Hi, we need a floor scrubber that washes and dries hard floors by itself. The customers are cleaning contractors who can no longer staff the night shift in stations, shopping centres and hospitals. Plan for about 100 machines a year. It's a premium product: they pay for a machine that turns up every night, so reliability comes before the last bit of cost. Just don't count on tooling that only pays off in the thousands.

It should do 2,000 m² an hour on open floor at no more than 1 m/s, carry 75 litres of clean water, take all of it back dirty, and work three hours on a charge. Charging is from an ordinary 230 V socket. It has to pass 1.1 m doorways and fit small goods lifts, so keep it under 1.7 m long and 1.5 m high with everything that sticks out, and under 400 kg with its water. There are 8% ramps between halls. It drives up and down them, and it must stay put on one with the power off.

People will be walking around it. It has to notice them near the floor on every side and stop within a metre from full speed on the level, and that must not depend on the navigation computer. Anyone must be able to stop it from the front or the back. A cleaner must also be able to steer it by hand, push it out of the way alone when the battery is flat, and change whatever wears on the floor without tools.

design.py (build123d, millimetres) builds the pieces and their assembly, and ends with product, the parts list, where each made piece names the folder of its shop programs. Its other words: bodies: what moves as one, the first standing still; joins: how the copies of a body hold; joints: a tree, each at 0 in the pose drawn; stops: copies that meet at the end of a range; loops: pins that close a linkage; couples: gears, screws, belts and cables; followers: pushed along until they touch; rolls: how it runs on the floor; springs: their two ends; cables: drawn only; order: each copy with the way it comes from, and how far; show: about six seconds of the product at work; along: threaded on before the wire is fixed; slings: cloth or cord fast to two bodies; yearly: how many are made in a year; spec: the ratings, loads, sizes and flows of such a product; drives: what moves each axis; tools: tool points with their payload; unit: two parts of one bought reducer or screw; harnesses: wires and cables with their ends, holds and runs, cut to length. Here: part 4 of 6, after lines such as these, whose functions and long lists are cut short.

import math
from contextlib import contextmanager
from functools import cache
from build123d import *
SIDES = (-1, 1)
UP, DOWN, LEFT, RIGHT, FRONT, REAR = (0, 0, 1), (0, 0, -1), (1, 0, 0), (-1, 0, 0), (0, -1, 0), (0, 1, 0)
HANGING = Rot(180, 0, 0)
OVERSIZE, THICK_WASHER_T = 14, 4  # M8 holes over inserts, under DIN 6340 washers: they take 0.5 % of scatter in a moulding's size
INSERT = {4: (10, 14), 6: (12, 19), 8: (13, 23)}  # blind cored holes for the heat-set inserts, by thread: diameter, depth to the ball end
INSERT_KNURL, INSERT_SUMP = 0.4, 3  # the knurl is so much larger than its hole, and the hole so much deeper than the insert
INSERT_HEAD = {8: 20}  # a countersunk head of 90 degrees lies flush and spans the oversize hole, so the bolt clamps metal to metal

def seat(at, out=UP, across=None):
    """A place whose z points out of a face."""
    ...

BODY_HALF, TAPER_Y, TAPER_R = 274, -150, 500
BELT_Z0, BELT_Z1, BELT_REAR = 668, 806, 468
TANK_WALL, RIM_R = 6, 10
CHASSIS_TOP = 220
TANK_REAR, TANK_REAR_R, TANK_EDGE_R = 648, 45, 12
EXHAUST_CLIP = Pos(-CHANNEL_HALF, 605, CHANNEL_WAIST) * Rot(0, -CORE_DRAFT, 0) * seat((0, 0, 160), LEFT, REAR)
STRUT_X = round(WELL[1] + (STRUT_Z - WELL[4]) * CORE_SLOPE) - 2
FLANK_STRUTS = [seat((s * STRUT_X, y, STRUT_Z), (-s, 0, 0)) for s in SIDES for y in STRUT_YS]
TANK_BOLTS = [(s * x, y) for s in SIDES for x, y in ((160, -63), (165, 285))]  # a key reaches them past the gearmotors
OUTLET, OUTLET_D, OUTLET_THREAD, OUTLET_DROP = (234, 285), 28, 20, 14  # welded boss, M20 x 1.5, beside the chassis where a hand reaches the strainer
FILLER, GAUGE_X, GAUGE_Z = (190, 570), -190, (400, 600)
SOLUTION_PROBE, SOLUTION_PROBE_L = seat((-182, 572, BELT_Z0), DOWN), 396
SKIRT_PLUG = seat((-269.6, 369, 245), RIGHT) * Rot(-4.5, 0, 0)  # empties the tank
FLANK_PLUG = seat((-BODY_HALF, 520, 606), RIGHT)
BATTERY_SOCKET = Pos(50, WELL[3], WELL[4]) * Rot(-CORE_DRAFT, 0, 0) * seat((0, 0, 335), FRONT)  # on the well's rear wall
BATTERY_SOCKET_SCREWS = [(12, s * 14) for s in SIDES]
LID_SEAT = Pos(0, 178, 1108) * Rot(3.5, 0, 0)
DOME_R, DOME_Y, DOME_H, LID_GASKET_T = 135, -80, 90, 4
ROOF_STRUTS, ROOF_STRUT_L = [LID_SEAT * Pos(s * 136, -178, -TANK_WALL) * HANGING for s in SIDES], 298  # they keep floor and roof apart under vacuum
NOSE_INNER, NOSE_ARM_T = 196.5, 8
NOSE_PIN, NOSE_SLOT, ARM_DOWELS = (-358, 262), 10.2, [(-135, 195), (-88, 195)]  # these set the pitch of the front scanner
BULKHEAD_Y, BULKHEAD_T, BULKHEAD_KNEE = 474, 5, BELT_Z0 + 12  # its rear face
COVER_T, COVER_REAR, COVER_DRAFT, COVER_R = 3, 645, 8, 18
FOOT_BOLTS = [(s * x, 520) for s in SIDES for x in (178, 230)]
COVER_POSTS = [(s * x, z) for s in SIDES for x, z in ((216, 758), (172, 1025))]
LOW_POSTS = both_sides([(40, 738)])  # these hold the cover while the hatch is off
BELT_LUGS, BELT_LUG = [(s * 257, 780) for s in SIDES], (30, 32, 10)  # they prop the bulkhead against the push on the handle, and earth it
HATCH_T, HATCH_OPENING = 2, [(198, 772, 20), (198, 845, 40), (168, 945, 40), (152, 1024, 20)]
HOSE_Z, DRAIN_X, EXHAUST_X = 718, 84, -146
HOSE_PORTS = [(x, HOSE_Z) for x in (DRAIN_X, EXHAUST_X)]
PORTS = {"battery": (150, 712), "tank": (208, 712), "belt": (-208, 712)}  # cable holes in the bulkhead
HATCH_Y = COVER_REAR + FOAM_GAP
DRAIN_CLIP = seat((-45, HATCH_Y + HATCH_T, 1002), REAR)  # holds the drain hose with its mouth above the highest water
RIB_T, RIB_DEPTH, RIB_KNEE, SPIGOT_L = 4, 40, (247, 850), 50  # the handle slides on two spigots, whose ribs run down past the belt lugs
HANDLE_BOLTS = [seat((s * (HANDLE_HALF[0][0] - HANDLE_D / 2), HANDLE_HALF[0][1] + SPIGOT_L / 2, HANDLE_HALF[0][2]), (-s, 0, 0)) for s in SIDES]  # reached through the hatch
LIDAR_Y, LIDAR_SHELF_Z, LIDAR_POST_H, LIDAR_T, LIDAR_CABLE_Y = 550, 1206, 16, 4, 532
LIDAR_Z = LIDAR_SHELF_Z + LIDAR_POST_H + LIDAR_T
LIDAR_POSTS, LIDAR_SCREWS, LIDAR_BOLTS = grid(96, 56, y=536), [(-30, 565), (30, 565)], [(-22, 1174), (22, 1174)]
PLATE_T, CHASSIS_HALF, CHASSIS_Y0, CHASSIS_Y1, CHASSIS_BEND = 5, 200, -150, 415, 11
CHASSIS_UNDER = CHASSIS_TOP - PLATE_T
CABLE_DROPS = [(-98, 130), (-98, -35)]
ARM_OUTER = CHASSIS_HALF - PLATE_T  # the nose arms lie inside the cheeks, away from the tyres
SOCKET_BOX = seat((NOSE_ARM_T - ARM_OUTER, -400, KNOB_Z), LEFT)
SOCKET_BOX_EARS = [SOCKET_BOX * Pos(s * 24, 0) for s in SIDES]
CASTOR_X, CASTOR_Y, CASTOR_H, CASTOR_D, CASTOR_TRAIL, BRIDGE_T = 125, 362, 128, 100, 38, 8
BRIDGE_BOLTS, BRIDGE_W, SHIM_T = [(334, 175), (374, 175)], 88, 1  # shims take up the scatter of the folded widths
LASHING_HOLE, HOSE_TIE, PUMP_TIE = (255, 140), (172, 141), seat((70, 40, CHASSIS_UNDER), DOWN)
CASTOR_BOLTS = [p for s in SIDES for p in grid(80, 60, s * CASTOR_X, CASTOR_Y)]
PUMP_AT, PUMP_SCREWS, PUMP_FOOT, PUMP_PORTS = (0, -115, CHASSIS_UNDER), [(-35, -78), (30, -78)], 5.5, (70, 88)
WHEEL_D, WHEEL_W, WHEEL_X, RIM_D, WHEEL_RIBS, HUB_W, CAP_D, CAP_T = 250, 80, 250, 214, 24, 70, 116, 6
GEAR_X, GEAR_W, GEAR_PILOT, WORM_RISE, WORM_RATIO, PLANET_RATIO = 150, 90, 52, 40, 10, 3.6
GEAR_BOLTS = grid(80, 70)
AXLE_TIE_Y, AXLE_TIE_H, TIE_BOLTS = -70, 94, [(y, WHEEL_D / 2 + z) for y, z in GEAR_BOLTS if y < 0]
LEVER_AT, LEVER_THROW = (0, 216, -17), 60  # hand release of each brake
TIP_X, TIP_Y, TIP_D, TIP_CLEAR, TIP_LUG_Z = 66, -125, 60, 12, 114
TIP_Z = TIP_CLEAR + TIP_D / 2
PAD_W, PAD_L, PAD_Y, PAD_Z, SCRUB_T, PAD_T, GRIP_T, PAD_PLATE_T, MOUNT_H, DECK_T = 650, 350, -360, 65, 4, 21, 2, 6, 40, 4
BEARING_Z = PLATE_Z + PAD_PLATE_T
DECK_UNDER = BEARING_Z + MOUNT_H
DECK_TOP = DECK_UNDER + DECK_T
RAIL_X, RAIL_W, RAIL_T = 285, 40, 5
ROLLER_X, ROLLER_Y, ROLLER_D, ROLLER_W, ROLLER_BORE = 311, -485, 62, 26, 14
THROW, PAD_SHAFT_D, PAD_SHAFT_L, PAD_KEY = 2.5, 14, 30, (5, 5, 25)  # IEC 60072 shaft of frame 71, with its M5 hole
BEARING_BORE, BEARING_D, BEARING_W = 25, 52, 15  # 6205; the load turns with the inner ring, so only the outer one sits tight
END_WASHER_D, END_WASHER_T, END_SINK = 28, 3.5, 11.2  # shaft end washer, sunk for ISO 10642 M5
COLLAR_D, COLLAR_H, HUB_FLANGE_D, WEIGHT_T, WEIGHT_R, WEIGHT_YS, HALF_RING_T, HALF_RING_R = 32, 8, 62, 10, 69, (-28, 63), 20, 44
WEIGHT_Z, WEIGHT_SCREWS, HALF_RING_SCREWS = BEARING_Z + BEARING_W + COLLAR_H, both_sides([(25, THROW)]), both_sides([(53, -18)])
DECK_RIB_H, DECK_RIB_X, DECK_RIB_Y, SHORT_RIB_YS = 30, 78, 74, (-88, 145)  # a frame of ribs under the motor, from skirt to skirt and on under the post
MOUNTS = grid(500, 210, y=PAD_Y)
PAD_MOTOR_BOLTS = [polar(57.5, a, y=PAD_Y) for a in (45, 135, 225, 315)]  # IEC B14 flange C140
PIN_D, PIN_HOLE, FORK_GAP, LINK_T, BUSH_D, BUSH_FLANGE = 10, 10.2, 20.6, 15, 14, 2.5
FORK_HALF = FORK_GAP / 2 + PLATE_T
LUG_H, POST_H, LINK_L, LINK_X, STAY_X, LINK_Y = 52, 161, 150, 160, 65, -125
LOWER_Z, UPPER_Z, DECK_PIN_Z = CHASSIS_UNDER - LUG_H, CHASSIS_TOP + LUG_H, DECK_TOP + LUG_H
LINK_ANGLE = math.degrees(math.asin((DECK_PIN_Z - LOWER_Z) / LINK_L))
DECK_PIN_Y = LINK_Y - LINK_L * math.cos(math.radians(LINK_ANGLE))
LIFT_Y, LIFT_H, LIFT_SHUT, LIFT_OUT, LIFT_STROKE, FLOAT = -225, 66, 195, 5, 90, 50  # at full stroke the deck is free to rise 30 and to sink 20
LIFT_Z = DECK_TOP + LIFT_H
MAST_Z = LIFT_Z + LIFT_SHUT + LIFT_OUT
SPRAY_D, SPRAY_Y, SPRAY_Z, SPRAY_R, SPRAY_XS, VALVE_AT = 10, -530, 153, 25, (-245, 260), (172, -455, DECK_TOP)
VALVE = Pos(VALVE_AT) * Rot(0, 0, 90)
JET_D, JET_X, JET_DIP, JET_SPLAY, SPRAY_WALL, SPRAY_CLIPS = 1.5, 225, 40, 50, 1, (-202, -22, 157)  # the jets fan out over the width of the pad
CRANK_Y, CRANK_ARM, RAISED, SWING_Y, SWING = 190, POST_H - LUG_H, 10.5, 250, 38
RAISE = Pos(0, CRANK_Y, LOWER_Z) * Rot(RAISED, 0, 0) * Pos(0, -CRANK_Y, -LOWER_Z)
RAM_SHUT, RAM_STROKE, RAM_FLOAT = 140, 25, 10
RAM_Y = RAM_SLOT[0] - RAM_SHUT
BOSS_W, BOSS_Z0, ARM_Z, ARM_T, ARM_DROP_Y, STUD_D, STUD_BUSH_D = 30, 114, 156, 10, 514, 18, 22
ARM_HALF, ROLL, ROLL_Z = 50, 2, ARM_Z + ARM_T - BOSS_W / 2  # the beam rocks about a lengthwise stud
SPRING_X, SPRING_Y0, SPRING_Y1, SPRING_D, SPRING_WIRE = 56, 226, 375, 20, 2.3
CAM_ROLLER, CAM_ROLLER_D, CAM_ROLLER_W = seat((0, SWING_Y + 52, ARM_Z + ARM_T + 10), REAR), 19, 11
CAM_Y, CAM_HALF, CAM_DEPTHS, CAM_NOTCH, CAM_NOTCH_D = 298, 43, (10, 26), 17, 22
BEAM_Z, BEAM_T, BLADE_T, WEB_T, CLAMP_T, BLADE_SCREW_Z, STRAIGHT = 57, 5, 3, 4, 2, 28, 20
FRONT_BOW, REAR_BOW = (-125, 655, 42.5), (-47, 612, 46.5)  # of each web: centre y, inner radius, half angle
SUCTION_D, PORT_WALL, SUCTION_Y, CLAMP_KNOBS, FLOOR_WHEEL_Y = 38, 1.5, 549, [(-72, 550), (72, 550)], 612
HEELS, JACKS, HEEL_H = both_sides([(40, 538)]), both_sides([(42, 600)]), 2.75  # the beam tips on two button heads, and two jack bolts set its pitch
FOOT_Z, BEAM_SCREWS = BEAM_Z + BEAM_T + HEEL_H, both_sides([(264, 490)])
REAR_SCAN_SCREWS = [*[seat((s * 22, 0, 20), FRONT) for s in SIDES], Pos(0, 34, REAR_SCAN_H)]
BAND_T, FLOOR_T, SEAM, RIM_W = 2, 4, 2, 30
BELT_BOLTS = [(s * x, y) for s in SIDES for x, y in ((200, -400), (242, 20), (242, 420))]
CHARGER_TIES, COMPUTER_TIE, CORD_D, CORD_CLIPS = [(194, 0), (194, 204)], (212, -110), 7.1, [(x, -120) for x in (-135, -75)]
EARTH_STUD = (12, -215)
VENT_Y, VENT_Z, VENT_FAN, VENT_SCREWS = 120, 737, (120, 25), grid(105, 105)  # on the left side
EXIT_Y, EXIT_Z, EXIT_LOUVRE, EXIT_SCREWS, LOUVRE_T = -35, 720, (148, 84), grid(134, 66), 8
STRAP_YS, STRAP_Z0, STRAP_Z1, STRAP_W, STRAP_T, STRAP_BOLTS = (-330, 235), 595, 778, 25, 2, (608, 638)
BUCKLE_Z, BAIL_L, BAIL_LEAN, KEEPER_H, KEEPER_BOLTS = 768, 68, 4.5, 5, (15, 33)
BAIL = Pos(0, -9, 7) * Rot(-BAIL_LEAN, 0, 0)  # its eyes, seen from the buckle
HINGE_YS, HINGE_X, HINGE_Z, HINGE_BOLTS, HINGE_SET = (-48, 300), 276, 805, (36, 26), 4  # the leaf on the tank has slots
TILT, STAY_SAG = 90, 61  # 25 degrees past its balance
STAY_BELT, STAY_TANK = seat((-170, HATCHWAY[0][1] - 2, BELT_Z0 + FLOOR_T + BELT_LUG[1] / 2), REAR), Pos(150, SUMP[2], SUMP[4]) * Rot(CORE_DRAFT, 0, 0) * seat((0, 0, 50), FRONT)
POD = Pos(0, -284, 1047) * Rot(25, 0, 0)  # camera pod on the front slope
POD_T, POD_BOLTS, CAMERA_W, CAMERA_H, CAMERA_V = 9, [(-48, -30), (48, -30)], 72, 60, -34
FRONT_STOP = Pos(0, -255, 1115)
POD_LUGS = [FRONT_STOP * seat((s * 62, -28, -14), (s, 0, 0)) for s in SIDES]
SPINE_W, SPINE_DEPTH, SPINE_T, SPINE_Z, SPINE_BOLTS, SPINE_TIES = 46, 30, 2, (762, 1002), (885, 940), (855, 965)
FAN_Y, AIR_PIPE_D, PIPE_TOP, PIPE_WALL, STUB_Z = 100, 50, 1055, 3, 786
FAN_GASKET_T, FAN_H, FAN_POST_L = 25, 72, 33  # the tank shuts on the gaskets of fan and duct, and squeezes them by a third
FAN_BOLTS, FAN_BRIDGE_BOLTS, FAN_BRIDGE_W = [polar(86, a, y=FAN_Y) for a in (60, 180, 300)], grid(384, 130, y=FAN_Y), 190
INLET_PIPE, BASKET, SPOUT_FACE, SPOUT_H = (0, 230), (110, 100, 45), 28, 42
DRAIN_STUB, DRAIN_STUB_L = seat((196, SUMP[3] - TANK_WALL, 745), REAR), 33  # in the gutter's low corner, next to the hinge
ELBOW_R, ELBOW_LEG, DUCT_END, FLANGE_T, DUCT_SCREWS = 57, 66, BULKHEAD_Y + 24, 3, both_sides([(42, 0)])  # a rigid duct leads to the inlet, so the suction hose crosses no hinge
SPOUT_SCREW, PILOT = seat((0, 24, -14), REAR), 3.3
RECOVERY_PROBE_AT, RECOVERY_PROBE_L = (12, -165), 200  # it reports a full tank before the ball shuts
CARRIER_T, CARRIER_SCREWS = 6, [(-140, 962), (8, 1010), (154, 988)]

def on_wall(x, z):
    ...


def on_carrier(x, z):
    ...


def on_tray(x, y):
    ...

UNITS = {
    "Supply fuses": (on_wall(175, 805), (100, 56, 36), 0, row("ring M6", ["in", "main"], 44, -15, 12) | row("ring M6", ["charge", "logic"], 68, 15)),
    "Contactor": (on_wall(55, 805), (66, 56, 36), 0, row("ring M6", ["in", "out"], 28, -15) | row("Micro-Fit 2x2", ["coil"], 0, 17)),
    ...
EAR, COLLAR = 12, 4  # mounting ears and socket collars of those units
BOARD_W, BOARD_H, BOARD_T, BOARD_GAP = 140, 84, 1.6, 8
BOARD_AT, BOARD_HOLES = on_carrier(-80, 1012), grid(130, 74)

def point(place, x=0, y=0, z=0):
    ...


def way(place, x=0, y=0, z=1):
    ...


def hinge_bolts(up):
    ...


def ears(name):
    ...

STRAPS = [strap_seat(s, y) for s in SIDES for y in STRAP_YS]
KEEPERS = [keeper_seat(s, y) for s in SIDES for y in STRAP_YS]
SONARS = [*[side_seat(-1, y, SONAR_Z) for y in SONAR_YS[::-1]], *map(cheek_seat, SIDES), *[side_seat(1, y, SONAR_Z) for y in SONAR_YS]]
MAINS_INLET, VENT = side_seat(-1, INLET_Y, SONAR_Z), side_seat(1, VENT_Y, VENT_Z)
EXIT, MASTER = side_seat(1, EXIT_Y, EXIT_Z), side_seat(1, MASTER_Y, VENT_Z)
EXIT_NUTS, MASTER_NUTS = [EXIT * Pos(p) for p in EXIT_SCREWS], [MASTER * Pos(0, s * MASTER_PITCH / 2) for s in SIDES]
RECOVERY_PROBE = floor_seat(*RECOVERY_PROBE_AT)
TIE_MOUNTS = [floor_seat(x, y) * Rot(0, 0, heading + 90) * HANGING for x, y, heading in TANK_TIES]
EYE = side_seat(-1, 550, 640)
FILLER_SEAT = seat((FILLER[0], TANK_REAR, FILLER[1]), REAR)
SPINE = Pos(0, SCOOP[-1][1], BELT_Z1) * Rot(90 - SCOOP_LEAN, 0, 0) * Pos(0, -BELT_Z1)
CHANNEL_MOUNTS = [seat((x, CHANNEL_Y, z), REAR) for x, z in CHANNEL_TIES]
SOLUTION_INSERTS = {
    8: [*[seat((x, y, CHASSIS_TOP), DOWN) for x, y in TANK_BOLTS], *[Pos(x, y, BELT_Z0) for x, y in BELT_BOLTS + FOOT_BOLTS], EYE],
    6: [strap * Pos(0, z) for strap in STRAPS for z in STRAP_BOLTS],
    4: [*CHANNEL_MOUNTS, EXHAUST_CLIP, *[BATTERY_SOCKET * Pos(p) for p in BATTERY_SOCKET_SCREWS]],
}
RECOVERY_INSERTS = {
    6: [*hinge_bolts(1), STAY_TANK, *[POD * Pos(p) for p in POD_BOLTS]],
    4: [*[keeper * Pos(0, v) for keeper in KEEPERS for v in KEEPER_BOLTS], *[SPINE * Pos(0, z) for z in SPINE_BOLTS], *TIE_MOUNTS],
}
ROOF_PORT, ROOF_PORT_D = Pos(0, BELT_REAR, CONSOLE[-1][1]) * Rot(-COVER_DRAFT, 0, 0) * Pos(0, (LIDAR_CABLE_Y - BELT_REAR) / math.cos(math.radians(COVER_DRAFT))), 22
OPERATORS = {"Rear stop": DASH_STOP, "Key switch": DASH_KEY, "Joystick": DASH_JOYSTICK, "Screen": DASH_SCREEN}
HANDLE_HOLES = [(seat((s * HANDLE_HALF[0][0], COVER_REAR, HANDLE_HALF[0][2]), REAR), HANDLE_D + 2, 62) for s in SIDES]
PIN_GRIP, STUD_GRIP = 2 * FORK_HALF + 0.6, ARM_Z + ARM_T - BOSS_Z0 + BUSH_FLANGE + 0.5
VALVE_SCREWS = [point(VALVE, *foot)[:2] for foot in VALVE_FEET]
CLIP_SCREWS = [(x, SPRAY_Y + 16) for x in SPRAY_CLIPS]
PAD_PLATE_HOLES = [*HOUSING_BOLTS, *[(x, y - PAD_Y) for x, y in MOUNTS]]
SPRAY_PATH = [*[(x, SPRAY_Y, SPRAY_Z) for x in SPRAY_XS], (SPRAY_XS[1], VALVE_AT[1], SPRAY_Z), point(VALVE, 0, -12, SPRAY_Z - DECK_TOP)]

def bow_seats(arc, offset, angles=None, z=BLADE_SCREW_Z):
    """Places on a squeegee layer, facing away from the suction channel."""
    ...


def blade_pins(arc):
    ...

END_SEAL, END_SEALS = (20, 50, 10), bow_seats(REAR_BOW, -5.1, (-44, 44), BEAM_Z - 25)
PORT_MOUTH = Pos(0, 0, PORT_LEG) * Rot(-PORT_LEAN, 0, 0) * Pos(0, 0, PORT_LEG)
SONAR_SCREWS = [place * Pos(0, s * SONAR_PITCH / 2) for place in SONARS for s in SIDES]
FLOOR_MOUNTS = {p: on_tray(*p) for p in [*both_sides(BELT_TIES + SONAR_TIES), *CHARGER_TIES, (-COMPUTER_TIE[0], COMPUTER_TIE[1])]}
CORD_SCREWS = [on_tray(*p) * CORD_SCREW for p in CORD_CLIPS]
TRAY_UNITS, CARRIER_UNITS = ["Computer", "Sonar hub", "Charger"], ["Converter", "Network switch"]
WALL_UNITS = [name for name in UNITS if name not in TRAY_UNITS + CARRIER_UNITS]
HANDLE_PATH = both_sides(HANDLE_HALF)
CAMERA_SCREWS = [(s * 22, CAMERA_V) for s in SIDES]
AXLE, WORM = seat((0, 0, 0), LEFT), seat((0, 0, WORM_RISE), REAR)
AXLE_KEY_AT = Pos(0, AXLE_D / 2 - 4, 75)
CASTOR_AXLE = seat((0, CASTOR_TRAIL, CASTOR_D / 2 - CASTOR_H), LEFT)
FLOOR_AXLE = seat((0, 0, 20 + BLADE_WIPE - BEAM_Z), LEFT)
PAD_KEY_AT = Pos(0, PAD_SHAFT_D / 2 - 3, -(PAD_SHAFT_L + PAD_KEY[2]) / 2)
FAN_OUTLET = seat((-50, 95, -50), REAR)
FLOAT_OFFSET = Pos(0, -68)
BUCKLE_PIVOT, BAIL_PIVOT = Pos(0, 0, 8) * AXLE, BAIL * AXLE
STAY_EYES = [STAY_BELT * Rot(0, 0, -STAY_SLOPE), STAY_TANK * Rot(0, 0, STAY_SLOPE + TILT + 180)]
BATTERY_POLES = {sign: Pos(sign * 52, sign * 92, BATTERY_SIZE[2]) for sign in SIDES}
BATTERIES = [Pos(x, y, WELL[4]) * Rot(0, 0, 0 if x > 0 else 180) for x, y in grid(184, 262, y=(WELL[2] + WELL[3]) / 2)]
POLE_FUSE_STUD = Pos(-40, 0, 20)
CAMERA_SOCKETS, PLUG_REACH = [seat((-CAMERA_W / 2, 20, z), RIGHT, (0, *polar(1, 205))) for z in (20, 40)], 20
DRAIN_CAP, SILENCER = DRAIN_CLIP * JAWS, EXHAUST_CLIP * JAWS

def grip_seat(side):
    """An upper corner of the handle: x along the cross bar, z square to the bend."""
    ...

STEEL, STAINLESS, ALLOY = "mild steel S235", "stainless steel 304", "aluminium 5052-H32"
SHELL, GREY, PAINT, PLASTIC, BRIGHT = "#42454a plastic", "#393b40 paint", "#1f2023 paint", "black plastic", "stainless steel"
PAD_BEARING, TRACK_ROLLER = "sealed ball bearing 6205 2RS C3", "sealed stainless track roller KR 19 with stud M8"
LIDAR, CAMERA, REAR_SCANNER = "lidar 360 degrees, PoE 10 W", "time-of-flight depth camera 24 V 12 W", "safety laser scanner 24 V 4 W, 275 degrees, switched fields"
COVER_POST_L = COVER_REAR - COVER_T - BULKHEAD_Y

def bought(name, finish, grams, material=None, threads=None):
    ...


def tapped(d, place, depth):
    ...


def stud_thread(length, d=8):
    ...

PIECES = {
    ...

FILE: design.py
    "Rear scanner": bought(REAR_SCANNER, "#e2c02a paint", 520, "aluminium", [tapped(6, place, 11) for place in REAR_SCAN_SCREWS]),
    "Rear scanner window": bought(REAR_SCANNER, PLASTIC, 150),
    "Light bar": bought("LED light bar 24 V 6 W, 240 x 30, with slotted ears", "#c9ccce plastic", 90, "PC"),
    "Board spacer": bought("nylon spacer 8 x 4.3 x 8", "white plastic", 1, "PA6"),
    "Cover post": bought("spacer post M5 x 168, male and female", "zinc steel", 110, threads=[stud_thread(BULKHEAD_T + 1, 5), tapped(5, Pos(0, 0, COVER_POST_L), 14)]),
    **{f"Insert M{d}": bought(f"heat-set insert M{d} for polyethylene, {INSERT[d][0] + INSERT_KNURL} over the knurl"
                              + (f", with a countersunk head of {INSERT_HEAD[d]}" if d in INSERT_HEAD else ""), "brass", grams,
                              threads=[tapped(d, Location(), INSERT[d][1] - INSERT_SUMP)]) for d, grams in ((4, 6), (6, 11), (8, 16))},
    "Shim": bought("slotted shim 25 x 25 for M8, chosen to the gap", BRIGHT, 4, STAINLESS),
    "Clinch nut M3": {"bought": "CLINCH M3"},
    "Clinch nut M4": {"bought": "CLINCH M4"},
    "Clinch nut M6": {"bought": "CLINCH M6"},
    "Lock nut M4": {"bought": "ISO10511 M4", "finish": BRIGHT},
    "Thin nut M8": {"bought": "ISO4035 M8", "finish": BRIGHT},
    "Dowel": {"bought": "ISO2338 6x12"},
    "Tapping screw": {"bought": "TAPPING 4.2x13"},
    "Pin clip": {"bought": "DIN6799 8", "finish": BRIGHT},
    "Stud clip": {"bought": "DIN6799 12", "finish": BRIGHT},
    "Bearing inner ring": bought(PAD_BEARING, "steel", 40),
    "Bearing outer ring": bought(PAD_BEARING, "steel", 90),
    "Bolt M8x16": {"bought": "ISO4017 M8x16", "finish": BRIGHT},
    "Bolt M8x20": {"bought": "ISO4017 M8x20", "finish": BRIGHT},
    "Bolt M8x25": {"bought": "ISO4017 M8x25", "finish": BRIGHT},
    "Cap screw M6x12": {"bought": "ISO4762 M6x12", "finish": BRIGHT},
    "Flat screw M5x25": {"bought": "ISO10642 M5x25", "finish": BRIGHT},
    "Flat screw M6x16": {"bought": "ISO10642 M6x16", "finish": BRIGHT},
    "Flat screw M6x20": {"bought": "ISO10642 M6x20", "finish": BRIGHT},
    "Screw M3x8": {"bought": "ISO7380 M3x8", "finish": BRIGHT},
    "Screw M4x6": {"bought": "ISO7380 M4x6", "finish": BRIGHT},
    "Screw M4x8": {"bought": "ISO7380 M4x8", "finish": BRIGHT},
    "Screw M4x10": {"bought": "ISO7380 M4x10", "finish": BRIGHT},
    "Screw M4x12": {"bought": "ISO7380 M4x12", "finish": BRIGHT},
    "Screw M4x14": {"bought": "ISO7380 M4x14", "finish": BRIGHT},
    "Screw M4x20": {"bought": "ISO7380 M4x20", "finish": BRIGHT},
    "Screw M4x25": {"bought": "ISO7380 M4x25", "finish": BRIGHT},
    "Screw M4x30": {"bought": "ISO7380 M4x30", "finish": BRIGHT},
    "Screw M5x8": {"bought": "ISO7380 M5x8", "finish": BRIGHT},
    "Screw M5x10": {"bought": "ISO7380 M5x10", "finish": BRIGHT},
    "Screw M5x16": {"bought": "ISO7380 M5x16", "finish": BRIGHT},
    "Screw M6x12": {"bought": "ISO7380 M6x12", "finish": BRIGHT},
    "Screw M6x16": {"bought": "ISO7380 M6x16", "finish": BRIGHT},
    "Screw M6x20": {"bought": "ISO7380 M6x20", "finish": BRIGHT},
    "Screw M8x12": {"bought": "ISO7380 M8x12", "finish": BRIGHT},
    "Screw M8x16": {"bought": "ISO7380 M8x16", "finish": BRIGHT},
    "Screw M8x20": {"bought": "ISO7380 M8x20", "finish": BRIGHT},
}

# ---------------------------------------------------------------- the build, in its order
# Every screw that goes into metal is set with medium thread lock.
PLACES, BODIES, JOINS, JOINTS, FOLLOWERS, ORDER = {}, {"frame": []}, [], [], [], []


def fit(piece, places=Location(), body="frame", to=None, by="weld"):
    """Places copies of a piece on a body, joins them to another copy, and returns their names."""
    names = []
    for place in places if isinstance(places, list) else [places]:
        PLACES.setdefault(piece, []).append(place)
        names.append(f"{piece}-{len(PLACES[piece])}")
    BODIES.setdefault(body, []).extend(names)
    JOINS.extend([name, to, by] for name in names if to)
    return names


def put(names, come=UP, travel=60):
    ORDER.append({"put": names, "from": list(come), "travel": travel})


def push(piece, places, body="frame", to=None, by="press", travel=40):
    """Fits screws, pins and inserts, each along its own z."""
    steps = {}
    for place in places if isinstance(places, list) else [places]:
        steps.setdefault(way(place), []).extend(fit(piece, place, body, to, by))
    for come, names in steps.items():
        put(names, come, travel)


@contextmanager
def aside(name, come=UP, travel=100):
    """What is put within is built on the bench and then fitted as one."""
    first = len(ORDER)
    yield
    ORDER[first:] = [{"group": name, "steps": ORDER[first:]}]
    put(["@" + name], come, travel)


def joint(name, on, moves, place, kind="hinge", **words):
    JOINTS.append({"name": name, "type": kind, "on": on, "moves": moves, "at": point(place), "axis": way(place), **words})


def lifted(places, z):
    return [place * Pos(0, 0, z) for place in places]


def on_washers(screw, places, body="frame"):
    washer, thickness = ("Large washer M8", THICK_WASHER_T) if "M8" in screw else ("Large washer", 1.6)
    push(washer, places, body)
    push(screw, lifted(places, thickness), body)


def above(points, z):
    return [Pos(x, y, z) for x, y in points]


def below(points, z):
    return [seat((x, y, z), DOWN) for x, y in points]


def fork(x, y, z, turn=Location()):
    return [Pos(x + s * (FORK_GAP + PLATE_T) / 2, y, z) * turn for s in SIDES]


def pivot(x, y, z):
    return Pos(x, y, z) * AXLE


def pin(place, body="frame", side=1, travel=37):
    """A pivot pin through a fork, and its clip."""
    head = place * Rot(0 if side > 0 else 180, 0, 0) * Pos(0, 0, FORK_HALF)
    push("Pivot pin", head, body, travel=travel)
    put(fit("Pin clip", head * Pos(0, 0, -PIN_GRIP - 1), body), way(head, -1, 0, 0), 16)


def bush(place, body, link):
    push("Link bush", [place * Rot(a, 0, 0) * Pos(0, 0, LINK_T / 2) for a in (0, 180)], body, link, travel=12)


def set_inserts(inserts, body, moulding):
    for d, places in inserts.items():
        push(f"Insert M{d}", places, body, moulding, travel=25)


HAND = {-1: "right", 1: "left"}
PAD_AXIS, PAD_CENTRE = Pos(0, PAD_Y, DECK_TOP), Pos(0, PAD_Y + THROW, BEARING_Z)

SUCTION_MOUTH, DUCT_MOUTH, DRAIN_MOUTH = RAISE * Pos(0, SUCTION_Y, BEAM_Z) * PORT_MOUTH, seat((0, DUCT_END, HOSE_Z), REAR), DRAIN_STUB * Pos(0, 0, DRAIN_STUB_L)
STAY_PIN = pivot(STAY_X, DECK_PIN_Y, DECK_TOP + POST_H)
RAM_FOOT, RAM_EYE = Vector(0, RAM_Y, LOWER_Z - CRANK_ARM), (RAISE * Pos(0, CRANK_Y, LOWER_Z - CRANK_ARM)).position
RAM_OUT = (RAM_EYE - RAM_FOOT).length - RAM_SHUT
RAM_DOWN = round(RAM_FLOAT / 2 - RAM_OUT, 1)  # the blades touch; in work they bend over until the floor wheel bears


def build_chassis():
    put(fit("Chassis"))
    hangers = [*fork(-LINK_X, LINK_Y, CHASSIS_UNDER, HANGING), *fork(LINK_X, LINK_Y, CHASSIS_UNDER, HANGING), *fork(0, CRANK_Y, CHASSIS_UNDER, HANGING)]
    put(fit("Lug", hangers, to="Chassis-1") + fit("Post", fork(0, RAM_FOOT.Y, CHASSIS_UNDER, HANGING), to="Chassis-1"), DOWN)
    put(fit("Lug", fork(STAY_X, LINK_Y, CHASSIS_TOP), to="Chassis-1") + fit("Mast", fork(0, LINK_Y, CHASSIS_TOP), to="Chassis-1"))
    put(fit("Centring cam", Pos(0, CAM_Y, CHASSIS_UNDER), to="Chassis-1"), DOWN)
    for s in SIDES:
        put(fit("Nose arm", Pos(s * (ARM_OUTER - NOSE_ARM_T / 2), 0), to="Chassis-1"), FRONT, 100)
        push("Dowel", [seat((s * (CHASSIS_HALF - 12), y, z), (s, 0, 0)) for y, z in ARM_DOWELS], to="Chassis-1")
    push("Grommet", above(CABLE_DROPS, CHASSIS_UNDER), to="Chassis-1", by="snap", travel=15)
    push("Tie mount", PUMP_TIE)
    push("Screw M4x6", PUMP_TIE * Pos(0, 0, 2.5))
    push("Socket box", SOCKET_BOX)
    push("Screw M4x8", lifted(SOCKET_BOX_EARS, 4))


def build_deck():
    with aside("deck", FRONT, 300):
        put(fit("Deck pan", body="deck"))
        put(fit("Lug", [*fork(-LINK_X, DECK_PIN_Y, DECK_TOP), *fork(LINK_X, DECK_PIN_Y, DECK_TOP)], "deck", "Deck pan-1") + fit("Lift lug", fork(0, LIFT_Y, DECK_TOP), "deck", "Deck pan-1"))
        put(fit("Post", fork(STAY_X, DECK_PIN_Y, DECK_TOP), "deck", "Deck pan-1") + fit("Deck rail", [Pos(s * RAIL_X, 0, DECK_TOP) for s in SIDES], "deck", "Deck pan-1"))
        put(fit("Deck rib", [Pos(0, PAD_Y + s * DECK_RIB_Y, DECK_UNDER) for s in SIDES], "deck", "Deck pan-1"), DOWN)
        put(short := fit("Short rib", [Pos(s * DECK_RIB_X, PAD_Y, DECK_UNDER) for s in SIDES], "deck", "Deck pan-1"), DOWN)
        JOINS.extend([name, f"Deck rib-{n}", "weld"] for name in short for n in (1, 2))
        put(fit("Pad motor stator", PAD_AXIS, "deck") + fit("Pad motor rotor", PAD_AXIS, "eccentric"))
        push("Screw M8x16", below(PAD_MOTOR_BOLTS, DECK_UNDER), "deck")
        put(fit("Pad key", PAD_AXIS * PAD_KEY_AT, "eccentric"), REAR, 15)
        with aside("weights", DOWN):
            put(fit("Counterweight", Pos(0, PAD_Y, WEIGHT_Z), "eccentric"))
            put(fit("Eccentric", PAD_CENTRE * Pos(0, 0, BEARING_W), "eccentric"))
            push("Flat screw M6x20", [Pos(0, PAD_Y) * p for p in below(WEIGHT_SCREWS, WEIGHT_Z)], "eccentric")
            put(fit("Half ring", Pos(0, PAD_Y, WEIGHT_Z), "eccentric"), DOWN)
            push("Flat screw M6x20", [Pos(0, PAD_Y) * p for p in above(HALF_RING_SCREWS, WEIGHT_Z + WEIGHT_T)], "eccentric")
        with aside("crank", DOWN):
            put(fit("Bearing housing", PAD_CENTRE, "pad"))
            put(fit("Bearing outer ring", PAD_CENTRE, "pad", "Bearing housing-1", "press") + fit("Bearing inner ring", PAD_CENTRE, "eccentric"), DOWN)
        push("End washer", below([(0, PAD_Y)], BEARING_Z), "eccentric")
        push("Flat screw M5x25", below([(0, PAD_Y)], BEARING_Z - END_WASHER_T), "eccentric")
        for n, (x, y) in enumerate(MOUNTS):
            rubber = fit("Rubber mount", Pos(x, y, BEARING_Z), "deck" if n else "mount")
            put(fit("Mount plate", Pos(x, y, DECK_UNDER), "deck") + rubber + fit("Mount plate", below([(x, y + THROW)], BEARING_Z), "pad"), DOWN)
        push("Cap screw M6x12", above(MOUNTS, DECK_TOP), "deck")
        for s in SIDES:
            foot, body = Pos(s * ROLLER_X, ROLLER_Y, DECK_UNDER - ROLLER_W - 3), f"{HAND[s]} roller"
            put(fit("Roller centre", foot * Pos(0, 0, 0.2), body) + fit("Roller tread", foot * Pos(0, 0, 0.5), body), DOWN)
            push("Roller axle", foot * HANGING, "deck")
            on_washers("Screw M8x20", [Pos(s * ROLLER_X, ROLLER_Y, DECK_TOP)], "deck")
            joint(body, "deck", body, foot)
        put(fit("Pad plate", PAD_CENTRE * Pos(0, 0, -PAD_PLATE_T), "pad"), DOWN)
        push("Flat screw M6x16", [PAD_CENTRE * p for p in below(PAD_PLATE_HOLES, -PAD_PLATE_T)], "pad")
        put(fit("Pad grip", PAD_CENTRE * Pos(0, 0, -PAD_PLATE_T), "pad", "Pad plate-1", "glue"), DOWN)
        # the pad clings to hooks on the grip, and the pegs only locate it
        put(fit("Backing pad", Pos(0, PAD_Y + THROW, PAD_Z + SCRUB_T), "pad", "Pad grip-1", "press") + fit("Scrub pad", Pos(0, PAD_Y + THROW, PAD_Z), "pad"), DOWN)
        with aside("spray"):
            put(fit("Water valve", VALVE, "deck"))
            put(fit("Spray bar", Location(), "deck", "Water valve-1", "press"), LEFT)  # a collet and an O-ring in the push-in outlet hold it
            for x in SPRAY_CLIPS[::-1]:
                put(fit("Pipe clip", Pos(x, SPRAY_Y, DECK_TOP), "deck", "Spray bar-1", "clamp"), RIGHT, x - SPRAY_XS[0] + 20)
            put(fit("Pipe cap", pivot(*SPRAY_PATH[0]), "deck", "Spray bar-1", "press"), RIGHT)
        push("Screw M4x8", above(VALVE_SCREWS + CLIP_SCREWS, DECK_TOP + 3), "deck")
    tilt = Rot(-LINK_ANGLE, 0, 0)
    for s in SIDES:
        body, ends = f"{HAND[s]} link", [pivot(s * LINK_X, LINK_Y, LOWER_Z), pivot(s * LINK_X, DECK_PIN_Y, DECK_PIN_Z)]
        with aside(body, way(tilt, 0, -1, 0), 210):
            put(link := fit("Link", Pos(s * LINK_X, LINK_Y, LOWER_Z) * tilt, body))
            for end in ends:
                bush(end, body, link[0])
        pin(ends[0], "frame", -s)
        pin(ends[1], "deck", -s)
        joint(body, "frame", body, ends[0])
    joint("deck level", "right link", "deck", pivot(-LINK_X, DECK_PIN_Y, DECK_PIN_Z))
    put(fit("Turnbuckle", Pos(STAY_X, LINK_Y, UPPER_Z) * tilt, "upper link"))
    pin(pivot(STAY_X, LINK_Y, UPPER_Z))
    pin(STAY_PIN, "deck")
    joint("upper link", "frame", "upper link", pivot(STAY_X, LINK_Y, UPPER_Z))
    top, eye = (seat((0, LIFT_Y, z), DOWN, RIGHT) for z in (MAST_Z, LIFT_Z))
    ORDER.append({"put": fit("Deck actuator", top, "deck actuator") + fit("Deck actuator rod", eye, "deck rod"), "path": [[0, -36, 0], [-90, 0, 0], [0, 0, 300]]})
    pin(pivot(0, LIFT_Y, MAST_Z), "frame", -1)
    pin(pivot(0, LIFT_Y, LIFT_Z), "deck", -1, 90)
    joint("deck actuator", "frame", "deck actuator", pivot(0, LIFT_Y, MAST_Z))
    joint("deck lift", "deck actuator", "deck rod", top, "slide", range=[-LIFT_OUT, LIFT_STROKE - LIFT_OUT])
    joint("pad orbit", "deck", "eccentric", PAD_AXIS)
    joint("mount top", "deck", "mount", Pos(*MOUNTS[0], DECK_UNDER), flexes="Rubber mount-1")
    joint("mount foot", "mount", "pad", Pos(*MOUNTS[0], BEARING_Z) * Pos(0, THROW), flexes="Rubber mount-1")


def bushed_boss(post, body, carrier, come):
    boss = fit("Swing boss", post * Pos(0, 0, BOSS_Z0), body, carrier)
    put(boss, come)
    push("Swing bush", [post * Pos(0, 0, ARM_Z - BUSH_FLANGE), post * Pos(0, 0, BOSS_Z0) * HANGING], body, boss[0], travel=16)


def swivel(name, post, piece, body, next_post=None):
    """A plate with its welded stud goes into a bushed boss, and a clip keeps it there. The arm also carries the lug of the cam roller, and the boss of the hanger."""
    with aside(name, way(post), 60):
        put(fit(piece, RAISE, body))
        push("Swing stud", post * Pos(0, 0, ARM_Z + ARM_T), body, f"{piece}-1", "weld", 70)
        if next_post is not None:
            put(fit("Roller lug", RAISE * CAM_ROLLER, body, f"{piece}-1"), way(post))
            bushed_boss(next_post, body, f"{piece}-1", way(post))
    put(fit("Stud clip", post * Pos(0, 0, ARM_Z + ARM_T - STUD_GRIP - 1.3), body), way(post, -1, 0, 0))


def build_squeegee():
    hinge, post = pivot(0, CRANK_Y, LOWER_Z), RAISE * Pos(0, SWING_Y)
    roll = RAISE * seat((0, ARM_DROP_Y - ARM_Z - ARM_T, ROLL_Z), REAR, UP)
    up, down, rear = way(RAISE), way(RAISE, z=-1), way(RAISE, 0, 1, 0)
    with aside("bell crank", DOWN, 150):
        put(fit("Bell crank", RAISE, "crank"))
        put(fit("Spring bar", RAISE * Pos(0, SPRING_Y0 - 7, ARM_Z), "crank", "Bell crank-1"), up)
        bushed_boss(post, "crank", "Bell crank-1", rear)
        bush(hinge, "crank", "Bell crank-1")
        swivel("arm", post, "Squeegee arm", "squeegee arm", roll)
        put(fit("Cam stud", RAISE * CAM_ROLLER, "squeegee arm") + fit("Cam roller", RAISE * CAM_ROLLER, "cam roller"), rear, 30)
        swivel("hanger", roll, "Squeegee hanger", "squeegee")
        put(fit("Centring spring", [RAISE * seat((s * SPRING_X, SPRING_Y0, ARM_Z + ARM_T / 2), REAR) for s in SIDES], "crank"), up)
    pin(hinge)
    ram = seat(RAM_FOOT, RAM_EYE - RAM_FOOT, RIGHT)
    put(fit("Squeegee actuator", ram, "squeegee actuator") + fit("Squeegee actuator rod", ram * Pos(0, 0, RAM_SHUT + RAM_OUT), "squeegee rod"), DOWN, 120)
    pin(pivot(*RAM_FOOT))
    pin(pivot(*RAM_EYE), "squeegee rod")
    with aside("castors", DOWN, 250):
        put(fit("Castor bridge"))
        for s in SIDES:
            plate, castor = Pos(s * CASTOR_X, CASTOR_Y, CASTOR_H), f"{HAND[s]} castor"
            put(fit("Castor plate", plate) + fit("Castor fork", plate, castor) + fit("Castor wheel", plate * CASTOR_AXLE, f"{castor} wheel"), DOWN)
            joint(castor, "frame", castor, plate)
            joint(f"{castor} wheel", castor, f"{castor} wheel", plate * CASTOR_AXLE)
        push("Screw M8x12", below(CASTOR_BOLTS, CASTOR_H - 3), travel=140)
    for s in SIDES:
        build_rear_scanner(s)
    with aside("squeegee", rear, 150):
        put(fit("Squeegee top", RAISE * Pos(0, 0, BEAM_Z), "squeegee"))
        put(fit("Suction port", RAISE * Pos(0, SUCTION_Y, BEAM_Z), "squeegee", "Squeegee top-1"), up)
        put(fit("Weld nut", [RAISE * p for p in above(CLAMP_KNOBS, BEAM_Z)], "squeegee", "Squeegee top-1"), down)
        put(fit("Front web", RAISE, "squeegee", "Squeegee top-1") + fit("Rear web", RAISE, "squeegee", "Squeegee top-1"), down)  # TIG stitches, so that the beam stays flat
        put(fit("End seal", [RAISE * p for p in END_SEALS], "squeegee", "Squeegee top-1", "glue"), down)
        for side, arc, face, come in (("Front", FRONT_BOW, 0, way(RAISE, 0, -1, 0)), ("Rear", REAR_BOW, WEB_T, rear)):
            put(fit(f"{side} blade", RAISE, "squeegee"), come)
            put(fit(f"{side} clamp", RAISE, "squeegee"), come)
            push("Blade pin", [RAISE * p for p in bow_seats(arc, face, blade_pins(arc))], "squeegee")
            push("Thumb screw", [RAISE * p for p in lifted(bow_seats(arc, face, [0]), BLADE_T + CLAMP_T)], "squeegee", travel=12)
        push("Hose cuff", SUCTION_MOUTH, "squeegee", "Suction port-1", "clamp")
        stand = RAISE * Pos(0, FLOOR_WHEEL_Y, BEAM_Z)
        with aside("floor wheel", down):
            put(fit("Floor wheel fork", stand, "squeegee") + fit("Floor wheel", stand * FLOOR_AXLE, "floor wheel"))
            push("Thin nut M8", stand * Pos(0, 0, -4), "squeegee")
        push("Thin nut M8", stand * Pos(0, 0, BEAM_T), "squeegee")
        push("Screw M5x8", [RAISE * p for p in above(HEELS, BEAM_Z + BEAM_T)], "squeegee")
        on_washers("Screw M6x12", [RAISE * p for p in above(BEAM_SCREWS, BEAM_Z + BEAM_T)], "squeegee")  # they stop the holes for ballast weights
    push("Thin nut M8", [RAISE * p for p in above(JACKS, FOOT_Z + ARM_T)], "squeegee")
    push("Bolt M8x25", [RAISE * p for p in above(JACKS, BEAM_Z + BEAM_T + 25)], "squeegee")
    push("Squeegee knob", [RAISE * p for p in above(CLAMP_KNOBS, FOOT_Z + ARM_T)], "squeegee")
    joint("crank", "frame", "crank", hinge)
    joint("squeegee actuator", "frame", "squeegee actuator", pivot(*RAM_FOOT))
    joint("squeegee lift", "squeegee actuator", "squeegee rod", ram, "slide", range=[round(-RAM_OUT, 1), round(RAM_STROKE - RAM_OUT, 1)])
    joint("cam roller", "squeegee arm", "cam roller", RAISE * CAM_ROLLER * Pos(0, 0, CAM_ROLLER_W / 2))
    # It is free to swing once the roller has come down out of the centring cam
    joint("squeegee swing", "crank", "squeegee arm", post * Pos(0, 0, ARM_Z - 20), range=[-SWING, SWING], after={"squeegee lift": RAM_DOWN})
    joint("squeegee roll", "squeegee arm", "squeegee", roll * Pos(0, 0, ARM_Z - 20), range=[-ROLL, ROLL], holds_by="load")
    joint("floor wheel", "squeegee", "floor wheel", stand * FLOOR_AXLE)


def screw_in(piece, place, body, tank, travel):
    put(fit("Tank boss", place, body, tank), way(place, z=-1))
    put(fit(piece, place, body), way(place, z=-1), travel + 40)


def build_solution_tank():
    with aside("solution tank", UP, 300):
        put(fit("Solution tank"))
        set_inserts(SOLUTION_INSERTS, "frame", "Solution tank-1")
        push("Flank strut", lifted(FLANK_STRUTS, STRUT_X + TANK_WALL - BODY_HALF), to="Solution tank-1", by="weld", travel=100)
        put(fit("Filler", Pos(FILLER_SEAT.position), to="Solution tank-1"), REAR)
        push("Skirt plug", [SKIRT_PLUG, FLANK_PLUG], to="Solution tank-1", by="weld")
        screw_in("Strainer", Pos(*OUTLET, CHASSIS_TOP), "frame", "Solution tank-1", TANK_WALL)
        screw_in("Solution probe", SOLUTION_PROBE, "frame", "Solution tank-1", SOLUTION_PROBE_L)
        put(fit("Level tube", Pos(GAUGE_X, TANK_REAR, GAUGE_Z[0]), to="Solution tank-1", by="press"), REAR)
        push("Eye bolt", EYE)
        push("Tie mount", CHANNEL_MOUNTS, travel=160)
        push("Hose clip", EXHAUST_CLIP)
        push("Screw M4x10", lifted([*CHANNEL_MOUNTS, EXHAUST_CLIP], 2.5), travel=70)
        put(fit("Silencer", SILENCER, to="Hose clip-1", by="clamp"), way(SILENCER, z=-1))
    on_washers("Screw M8x20", below(TANK_BOLTS, CHASSIS_UNDER))
    put(fit("Pump", Pos(PUMP_AT)), DOWN, 200)
    push("Screw M4x10", below(PUMP_SCREWS, CHASSIS_UNDER - PUMP_FOOT))


def build_running_gear(s):
    wheel, worm, rotor, lever = (f"{HAND[s]} {name}" for name in ("wheel", "worm", "rotor", "brake lever"))
    box = Pos(s * GEAR_X, 0, WHEEL_D / 2)
    shaft = box * seat((0, 0, 0), (s, 0, 0), (0, s, 0))
    brake = fit("Brake lever", box * seat(LEVER_AT, (s, 0, 0), DOWN), lever) + fit("Brake", box)
    unit = fit("Gear case", box) + fit("Wheel motor stator", box * WORM * Rot(0, 0, s * 90) * WORM.inverse()) + brake + fit("Encoder", box)
    unit += fit("Output bearing", [shaft * Pos(0, 0, z) for z in (-40, 28.1)]) + fit("Shaft seal", [shaft * Pos(0, 0, z) for z in (-49, 42)])
    unit += fit("Worm bearing", [box * WORM * Pos(0, 0, z) for z in (-40.1, 32.1)])
    put(unit + fit("Worm", box, worm) + fit("Wheel motor rotor", box, rotor) + fit("Output shaft", shaft, wheel), DOWN, 200)
    push("Screw M8x20", [seat((s * CHASSIS_HALF, y, WHEEL_D / 2 + z), (s, 0, 0)) for y, z in GEAR_BOLTS])
    put(fit("Axle key", shaft * AXLE_KEY_AT, wheel), UP, 20)
    hub = shaft * Pos(0, 0, WHEEL_X - GEAR_X)
    put(fit("Wheel centre", hub, wheel) + fit("Tyre", hub, wheel), (s, 0, 0), 100)
    put(fit("Hub cap", hub * Pos(0, 0, HUB_W / 2) * HANGING, wheel), (s, 0, 0))
    push("Screw M8x20", hub * Pos(0, 0, HUB_W / 2 + CAP_T), wheel)
    joint(wheel, "frame", wheel, box * AXLE)
    joint(worm, "frame", worm, box * WORM)
    joint(rotor, "frame", rotor, box * WORM)
    joint(lever, "frame", lever, box * seat(LEVER_AT, RIGHT), range=[0, LEVER_THROW], holds_by=brake)


def build_axle():
    for s in SIDES:
        build_running_gear(s)
    with aside("axle tie", DOWN, 120):
        put(fit("Axle tie"))
        for s in SIDES:
            put(fit("Tip lug", fork(s * TIP_X, AXLE_TIE_Y, TIP_LUG_Z, Rot(90, 0, 0)), to="Axle tie-1"), FRONT)
        for s in SIDES:
            place, body = pivot(s * TIP_X, TIP_Y, TIP_Z), f"{HAND[s]} tip roller"
            put(fit("Tip roller", place, body), DOWN)
            pin(place, side=s)
            joint(body, "frame", body, place)
    faces = [seat((s * (GEAR_X - GEAR_W / 2), y, z), (-s, 0, 0)) for s in SIDES for y, z in TIE_BOLTS]
    put(fit("Shim", faces), FRONT, 25)
    push("Bolt M8x16", lifted(faces, SHIM_T + PLATE_T), travel=20)


def mount_units(names):
    for name in names:
        push(name, UNITS[name][0], travel=150)
    push("Screw M4x8", lifted([ear for name in names for ear in ears(name)], 3))


def pole_seat(battery, sign):
    return battery * BATTERY_POLES[sign] * Pos(0, 0, COLLAR)


POLE_FUSE, VENT_FAN_AT, FAN_AT = pole_seat(BATTERIES[3], 1), VENT * Pos(0, 0, -BAND_T), on_tray(0, FAN_Y) * Pos(0, 0, FLOOR_T + FAN_POST_L + FAN_H)


def build_belt():
    for place in BATTERIES:
        put(fit("Battery", place, to="Solution tank-1", by="rests"), UP, 420)
    push("Pole fuse", POLE_FUSE)
    push("Battery socket", BATTERY_SOCKET)
    push("Screw M4x30", [BATTERY_SOCKET * p for p in above(BATTERY_SOCKET_SCREWS, 22)])
    push("Pole nut", lifted([*[pole_seat(place, sign) for place in BATTERIES for sign in SIDES], POLE_FUSE * POLE_FUSE_STUD * Pos(0, 0, COLLAR)], 3))
    with aside("belt"):
        put(fit("Belt band"))
        put(fit("Belt floor", Pos(0, 0, BELT_Z0), to="Belt band-1"), DOWN)
        put(fit("Belt rim", Pos(0, 0, BELT_Z1 - SEAM - FLOOR_T), to="Belt band-1"))
        put(fit("Belt lug", [seat((x, BULKHEAD_Y - BULKHEAD_T, z), FRONT) for x, z in BELT_LUGS], to="Belt band-1"), REAR)
        put(fit("Belt lug", STAY_BELT * HANGING, to="Belt floor-1"))
        for d, places in ((6, hinge_bolts(-1)), (4, EXIT_NUTS + MASTER_NUTS), (3, SONAR_SCREWS)):
            push(f"Clinch nut M{d}", [place * HANGING for place in lifted(places, -BAND_T)], to="Belt band-1", travel=100)
        push("Clinch nut M6", below(FAN_BRIDGE_BOLTS, BELT_Z0), to="Belt floor-1")
        push("Stay eye", STAY_EYES[0])
        push("Screw M6x12", lifted(STAY_EYES[:1], 3))
        put(fit("Battery fan frame", VENT_FAN_AT) + fit("Battery fan rotor", VENT_FAN_AT, "vent fan"), RIGHT)
        for u, v in VENT_SCREWS:
            ORDER.append({"put": fit("Lock nut M4", VENT_FAN_AT * seat((u, v, -4), DOWN)), "path": [way(VENT, math.copysign(20, u), 0, 0), way(VENT, z=-150)]})
        push("Inlet louvre", VENT)
        push("Screw M4x20", [VENT * p for p in above(VENT_SCREWS, LOUVRE_T)])
        push("Exit louvre", EXIT)
        push("Screw M4x14", lifted(EXIT_NUTS, LOUVRE_T))
        push("Tie mount", list(FLOOR_MOUNTS.values()))
        push("Screw M4x6", lifted(FLOOR_MOUNTS.values(), 2.5))
        push("Earth stud", on_tray(*EARTH_STUD))
        push("Sonar", SONARS)
        push("Screw M3x8", lifted(SONAR_SCREWS, 3))
        push("Mains inlet", MAINS_INLET)
        put(fit("Panel nut", MAINS_INLET * Pos(0, 0, -BAND_T)), way(MAINS_INLET, z=-1), 40)
        push("Cord clip", [on_tray(*p) for p in CORD_CLIPS])
        push("Screw M4x6", lifted(CORD_SCREWS, 2.5))
        mount_units(TRAY_UNITS)
    for x, y in BELT_BOLTS:  # they come in under the rim
        for piece, z in (("Large washer M8", 0), ("Bolt M8x20", THICK_WASHER_T)):
            ORDER.append({"put": fit(piece, on_tray(x, y) * Pos(0, 0, z)), "path": [[0, 0, 90], [-x / 2, -y / 2, 0], [0, 0, 150]]})
    push("Master switch", MASTER, travel=70)
    push("Screw M4x10", lifted(MASTER_NUTS, 4))
    put(fit("Rim tape", Pos(0, 0, BELT_Z1 - SEAM), to="Belt rim-1", by="glue"))
    joint("vent fan", "frame", "vent fan", VENT_FAN_AT * Pos(0, 0, -12))


def build_fan():
    floor = BELT_Z0 + FLOOR_T
    with aside("vacuum motor", UP, 200):
        put(fit("Fan bridge", Pos(0, 0, floor)))
        push("Fan post", above(FAN_BOLTS, floor + FLOOR_T))
        push("Screw M6x12", below(FAN_BOLTS, floor))
        put(fit("Fan case", FAN_AT) + fit("Fan rotor", FAN_AT, "fan"), UP, 100)
        push("Screw M6x12", above(FAN_BOLTS, floor + FLOOR_T + FAN_POST_L + 3), travel=90)
        put(fit("Fan gasket", FAN_AT, to="Fan case-1", by="glue"))
        push("Hose cuff", FAN_AT * FAN_OUTLET, to="Fan case-1", by="clamp")
    ORDER[-1] = {"put": ["@vacuum motor"], "path": [[0, 0, 15], [0, -40, 0], [0, 0, 200]]}
    push("Screw M6x16", above(FAN_BRIDGE_BOLTS, floor + FLOOR_T))
    joint("fan", "frame", "fan", FAN_AT)


def build_bulkhead():
    front = BULKHEAD_Y - BULKHEAD_T
    with aside("bulkhead", UP, 200):
        put(fit("Bulkhead"))
        put(ribs := fit("Bulkhead rib", [Pos(0, BULKHEAD_Y + RIB_DEPTH / 2) * Rot(0, 0, a) for a in (0, 180)], to="Bulkhead-1"), REAR)
        put(spigots := fit("Handle plug", [seat(HANDLE_PATH[k], FRONT) for k in (0, -1)], to="Bulkhead-1"), REAR)
        JOINS.extend([spigot, rib, "weld"] for spigot, rib in zip(spigots, ribs))
        put(fit("Bulkhead tape", Pos(0, front, BELT_Z1 - SEAM), to="Bulkhead-1", by="glue"), FRONT)
    for piece, z in (("Large washer M8", 0), ("Bolt M8x20", THICK_WASHER_T)):  # they come in under the ribs
        ORDER.append({"put": fit(piece, above(FOOT_BOLTS, BELT_Z0 + BULKHEAD_T + z)), "path": [[0, 0, 60], [0, 250, 0]]})
    push("Screw M6x16", [on_wall(x, z) for x, z in BELT_LUGS])
    push("Grommet", [seat((x, BULKHEAD_Y - BULKHEAD_T, z), REAR) for x, z in PORTS.values()], to="Bulkhead-1", by="snap", travel=15)
    push("Hose grommet", [seat((x, BULKHEAD_Y - BULKHEAD_T, z), REAR) for x, z in HOSE_PORTS], to="Bulkhead-1", by="snap", travel=15)
    flange, top = seat((0, front, HOSE_Z), FRONT), Pos(*INLET_PIPE, HOSE_Z + ELBOW_LEG)
    with aside("duct"):
        put(fit("Duct", seat((0, INLET_PIPE[1] + ELBOW_LEG, HOSE_Z), REAR)))
        put(fit("Duct flange", flange, to="Duct-1"), REAR)
        put(fit("Duct elbow", Pos(*INLET_PIPE, HOSE_Z), to="Duct-1"), FRONT)
        put(fit("Duct flange", top * HANGING, to="Duct elbow-1"))
    ORDER[-1] = {"put": ["@duct"], "path": [[0, -120, 0], [0, 0, 200]]}
    ORDER.append({"put": fit("Screw M5x8", [flange * p for p in above(DUCT_SCREWS, FLANGE_T)]), "path": [[0, -120, 0], [0, 0, 200]]})
    put(fit("Duct gasket", top, to="Duct flange-2", by="glue"))
    push("Hose cuff", DUCT_MOUTH, to="Duct-1", by="clamp")

def build_console():
    mount_units(WALL_UNITS)
    with aside("carrier", REAR, 200):
        put(fit("Carrier"))
        mount_units(CARRIER_UNITS)
        spacers = [BOARD_AT * Pos(p) for p in BOARD_HOLES]
        push("Board spacer", spacers)
        push("Cleaning board", BOARD_AT * Pos(0, 0, BOARD_GAP))
        push("Screw M4x14", lifted(spacers, BOARD_GAP + BOARD_T))
    push("Screw M6x12", [on_carrier(x, z) for x, z in CARRIER_SCREWS])
    push("Cover post", [on_wall(x, z) for x, z in COVER_POSTS + LOW_POSTS])
    put(fit("Cover tape", to="Bulkhead-1", by="glue"), REAR, 200)
    with aside("console cover", REAR, 220):
        put(fit("Console cover"))
        for piece, place in OPERATORS.items():
            push(piece, place, travel=50)
            put(fit("Panel nut", place * Pos(0, 0, -COVER_T)), way(place, z=-1), 45)
    ORDER[-1] = {"put": ["@console cover"], "path": [[0, 4, 0], [0, 0, 30], [0, 280, 0]]}  # over the filler
    push("Roof grommet", ROOF_PORT * Pos(0, 0, -COVER_T), to="Console cover-1", by="snap", travel=15)
    push("Screw M5x10", [seat((x, COVER_REAR, z), REAR) for x, z in LOW_POSTS])
    with aside("handle", REAR, 260):
        put(fit("Handle"))
        for s in SIDES:
            ORDER.append({"put": fit("Handle grip", grip_seat(s), to="Handle-1", by="glue"), "in_place": "threaded"})
        put(fit("Handle sleeve", [place * Pos(0, 0, -36) for place, _, _ in HANDLE_HOLES], to="Handle-1", by="glue"), FRONT, 190)  # they seal the cover's holes
    for place in HANDLE_BOLTS:
        ORDER.append({"put": fit("Bolt M8x20", place), "path": [way(place, z=70), [0, 200, 0]]})
    with aside("hatch", REAR):
        put(fit("Hatch", Pos(0, HATCH_Y)))
        push("Clinch nut M4", DRAIN_CLIP * Pos(0, 0, -HATCH_T) * HANGING, to="Hatch-1")
        put(fit("Hatch gasket", Pos(0, HATCH_Y), to="Hatch-1", by="glue"), FRONT)
        push("Hose clip", DRAIN_CLIP)
        push("Screw M4x8", DRAIN_CLIP * Pos(0, 0, 2.5), travel=70)
    push("Screw M5x16", [seat((x, HATCH_Y + HATCH_T, z), REAR) for x, z in COVER_POSTS])
    put(fit("Drain cap", DRAIN_CAP, to="Hose clip-2", by="clamp"))
    with aside("lidar"):
        put(fit("Lidar plate", Pos(0, 0, LIDAR_Z - LIDAR_T)))
        put([name for part in ("base", "body", "window", "cap") for name in fit(f"Lidar {part}", Pos(0, LIDAR_Y, LIDAR_Z))])
        push("Screw M5x10", below(LIDAR_SCREWS, LIDAR_Z - LIDAR_T))
        put(fit("Lidar post", above(LIDAR_POSTS, LIDAR_SHELF_Z)), DOWN)
        put(fit("Lidar bracket"), DOWN)
        put(fit("Lidar grommet", Pos(0, LIDAR_CABLE_Y, LIDAR_SHELF_Z - LIDAR_T), to="Lidar bracket-1", by="snap"), DOWN, 15)
        push("Screw M4x25", below(LIDAR_POSTS, LIDAR_SHELF_Z - LIDAR_T))
    push("Screw M5x10", [seat((x, BULKHEAD_Y - BULKHEAD_T - LIDAR_T, z), FRONT) for x, z in LIDAR_BOLTS])


FLOAT_AT, SPOUT_AT, CAMERA_AT = Pos(0, FAN_Y, PIPE_TOP), Pos(*INLET_PIPE, PIPE_TOP) * Rot(0, 0, 180), POD * Pos(0, CAMERA_V, POD_T)
CAMERA_PLUGS = [CAMERA_AT * place for place in CAMERA_SOCKETS]


def build_recovery_tank():
    tank, shell = "recovery tank", "Recovery tank-1"
    with aside(tank, UP, 560):
        put(fit("Recovery tank", body=tank))
        set_inserts(RECOVERY_INSERTS, tank, shell)
        put(fit("Air pipe", Pos(0, FAN_Y, STUB_Z), tank, shell), DOWN, 280)
        push("Drain stub", DRAIN_STUB, tank, shell, "weld")
        push("Roof strut", ROOF_STRUTS, tank, shell, "weld", 320)
        put(fit("Float cage", FLOAT_AT, tank, "Air pipe-1", "clamp") + fit("Float ball", FLOAT_AT * FLOAT_OFFSET * Pos(0, 0, -67), "float"), UP, 220)
        with aside("spout", UP, 400):
            put(fit("Inlet pipe", SPOUT_AT * Pos(0, 0, STUB_Z - PIPE_TOP), tank, shell))
            put(fit("Spout", SPOUT_AT, tank))
            push("Tapping screw", SPOUT_AT * SPOUT_SCREW, tank)
        put(fit("Basket", SPOUT_AT * Pos(0, -SPOUT_FACE - 1), tank, "Spout-1", "rests"), UP, 150)
        screw_in("Recovery probe", RECOVERY_PROBE, tank, shell, RECOVERY_PROBE_L)
        push("Hose cuff", DRAIN_MOUTH, tank, "Drain stub-1", "clamp")
        push("Stay eye", STAY_EYES[1], tank)
        push("Screw M6x12", lifted(STAY_EYES[1:], 3), tank)
        push("Tie mount", TIE_MOUNTS, tank)
        push("Screw M4x10", lifted(TIE_MOUNTS, 2.5), tank)
        with aside("camera", way(POD)):
            put(fit("Camera pod", POD, tank))
            put(fit("Camera", CAMERA_AT, tank) + fit("Camera face", CAMERA_AT, tank), way(POD, 0, -1, 0))
            push("Screw M4x12", [POD * p for p in below(CAMERA_SCREWS, 4)], tank)
            push("Tapping screw", POD_LUGS, tank)
            push("Stop collar", FRONT_STOP, tank)
            push("Front stop", FRONT_STOP * Pos(0, 0, 3), tank)
            put(fit("Stop nut", FRONT_STOP * Pos(0, 0, -3), tank), DOWN)
        on_washers("Screw M6x20", [POD * p for p in above(POD_BOLTS, POD_T)], tank)
        push("Camera plug", CAMERA_PLUGS, tank)
        push("Spine rail", SPINE, tank)
        push("Screw M4x10", [SPINE * Pos(0, z, 2.5) for z in SPINE_BOLTS], tank)
        push("Keeper", KEEPERS, tank)
        push("Screw M4x10", [keeper * Pos(0, v, 1.5) for keeper in KEEPERS for v in KEEPER_BOLTS], tank)
        for y in HINGE_YS:
            put(fit("Hinge foot", Pos(HINGE_X, y, HINGE_Z)) + fit("Hinge leaf", Pos(HINGE_X, y, HINGE_Z), tank), LEFT)
        push("Screw M6x12", lifted(hinge_bolts(1), 3), tank)
    push("Screw M6x12", lifted(hinge_bolts(-1), 3))
    ORDER.append({"put": fit("Stay", to="Stay eye-1", by="crimp"), "in_place": "threaded"})  # it comes with both eyes swaged on
    JOINS.append(["Stay-1", "Stay eye-2", "crimp"])
    push("Spine", SPINE, tank, "Spine rail-1", "snap")
    undone = {}
    for n, strap in enumerate(STRAPS, 1):
        place, lever, bail = strap * Pos(0, BUCKLE_Z, STRAP_T), f"buckle {n}", f"bail {n}"
        with aside(f"strap {n}", way(strap)):
            put(fit("Strap", strap))
            put(fit("Buckle base", place, to=f"Strap-{n}") + fit("Buckle lever", place, lever) + fit("Buckle bail", place * BAIL, bail), way(strap))
        ORDER[-1] = {"put": [f"@strap {n}"], "path": [way(strap, 0, 6, 0), way(strap, z=60)]}
        push("Screw M6x12", [strap * Pos(0, z, STRAP_T) for z in STRAP_BOLTS])
        # Shut, the bail is stretched and pulls the lever past centre; drawn unstrained
        joint(lever, "frame", lever, place * BUCKLE_PIVOT * HANGING, range=[0, 115], holds_by=[f"Buckle bail-{n}", f"Keeper-{n}"])
        joint(bail, lever, bail, place * BAIL_PIVOT, range=[0, 200], after={lever: 115}, holds_by="hand")
        FOLLOWERS.append({"joint": bail, "between": [f"Buckle bail-{n}", f"Keeper-{n}"], "pushed": True})
        undone |= {lever: 115, bail: 200}
    with aside("lid"):
        put(fit("Lid", LID_SEAT * Pos(0, 0, LID_GASKET_T), "lid"))
        put(fit("Lid gasket", LID_SEAT, "lid", "Lid-1", "glue"), DOWN)
    joint("lid", tank, "lid", LID_SEAT, "slide", range=[0, 80], loose=True)
    joint("tank tilt", "frame", tank, seat((HINGE_X, HINGE_YS[0], HINGE_Z), REAR), range=[0, TILT], after=undone, holds_by="hand")  # open, it hangs past its balance on the stay
    joint("float", tank, "float", FLOAT_AT * FLOAT_OFFSET, "slide", range=[0, 50.7], holds_by="load")
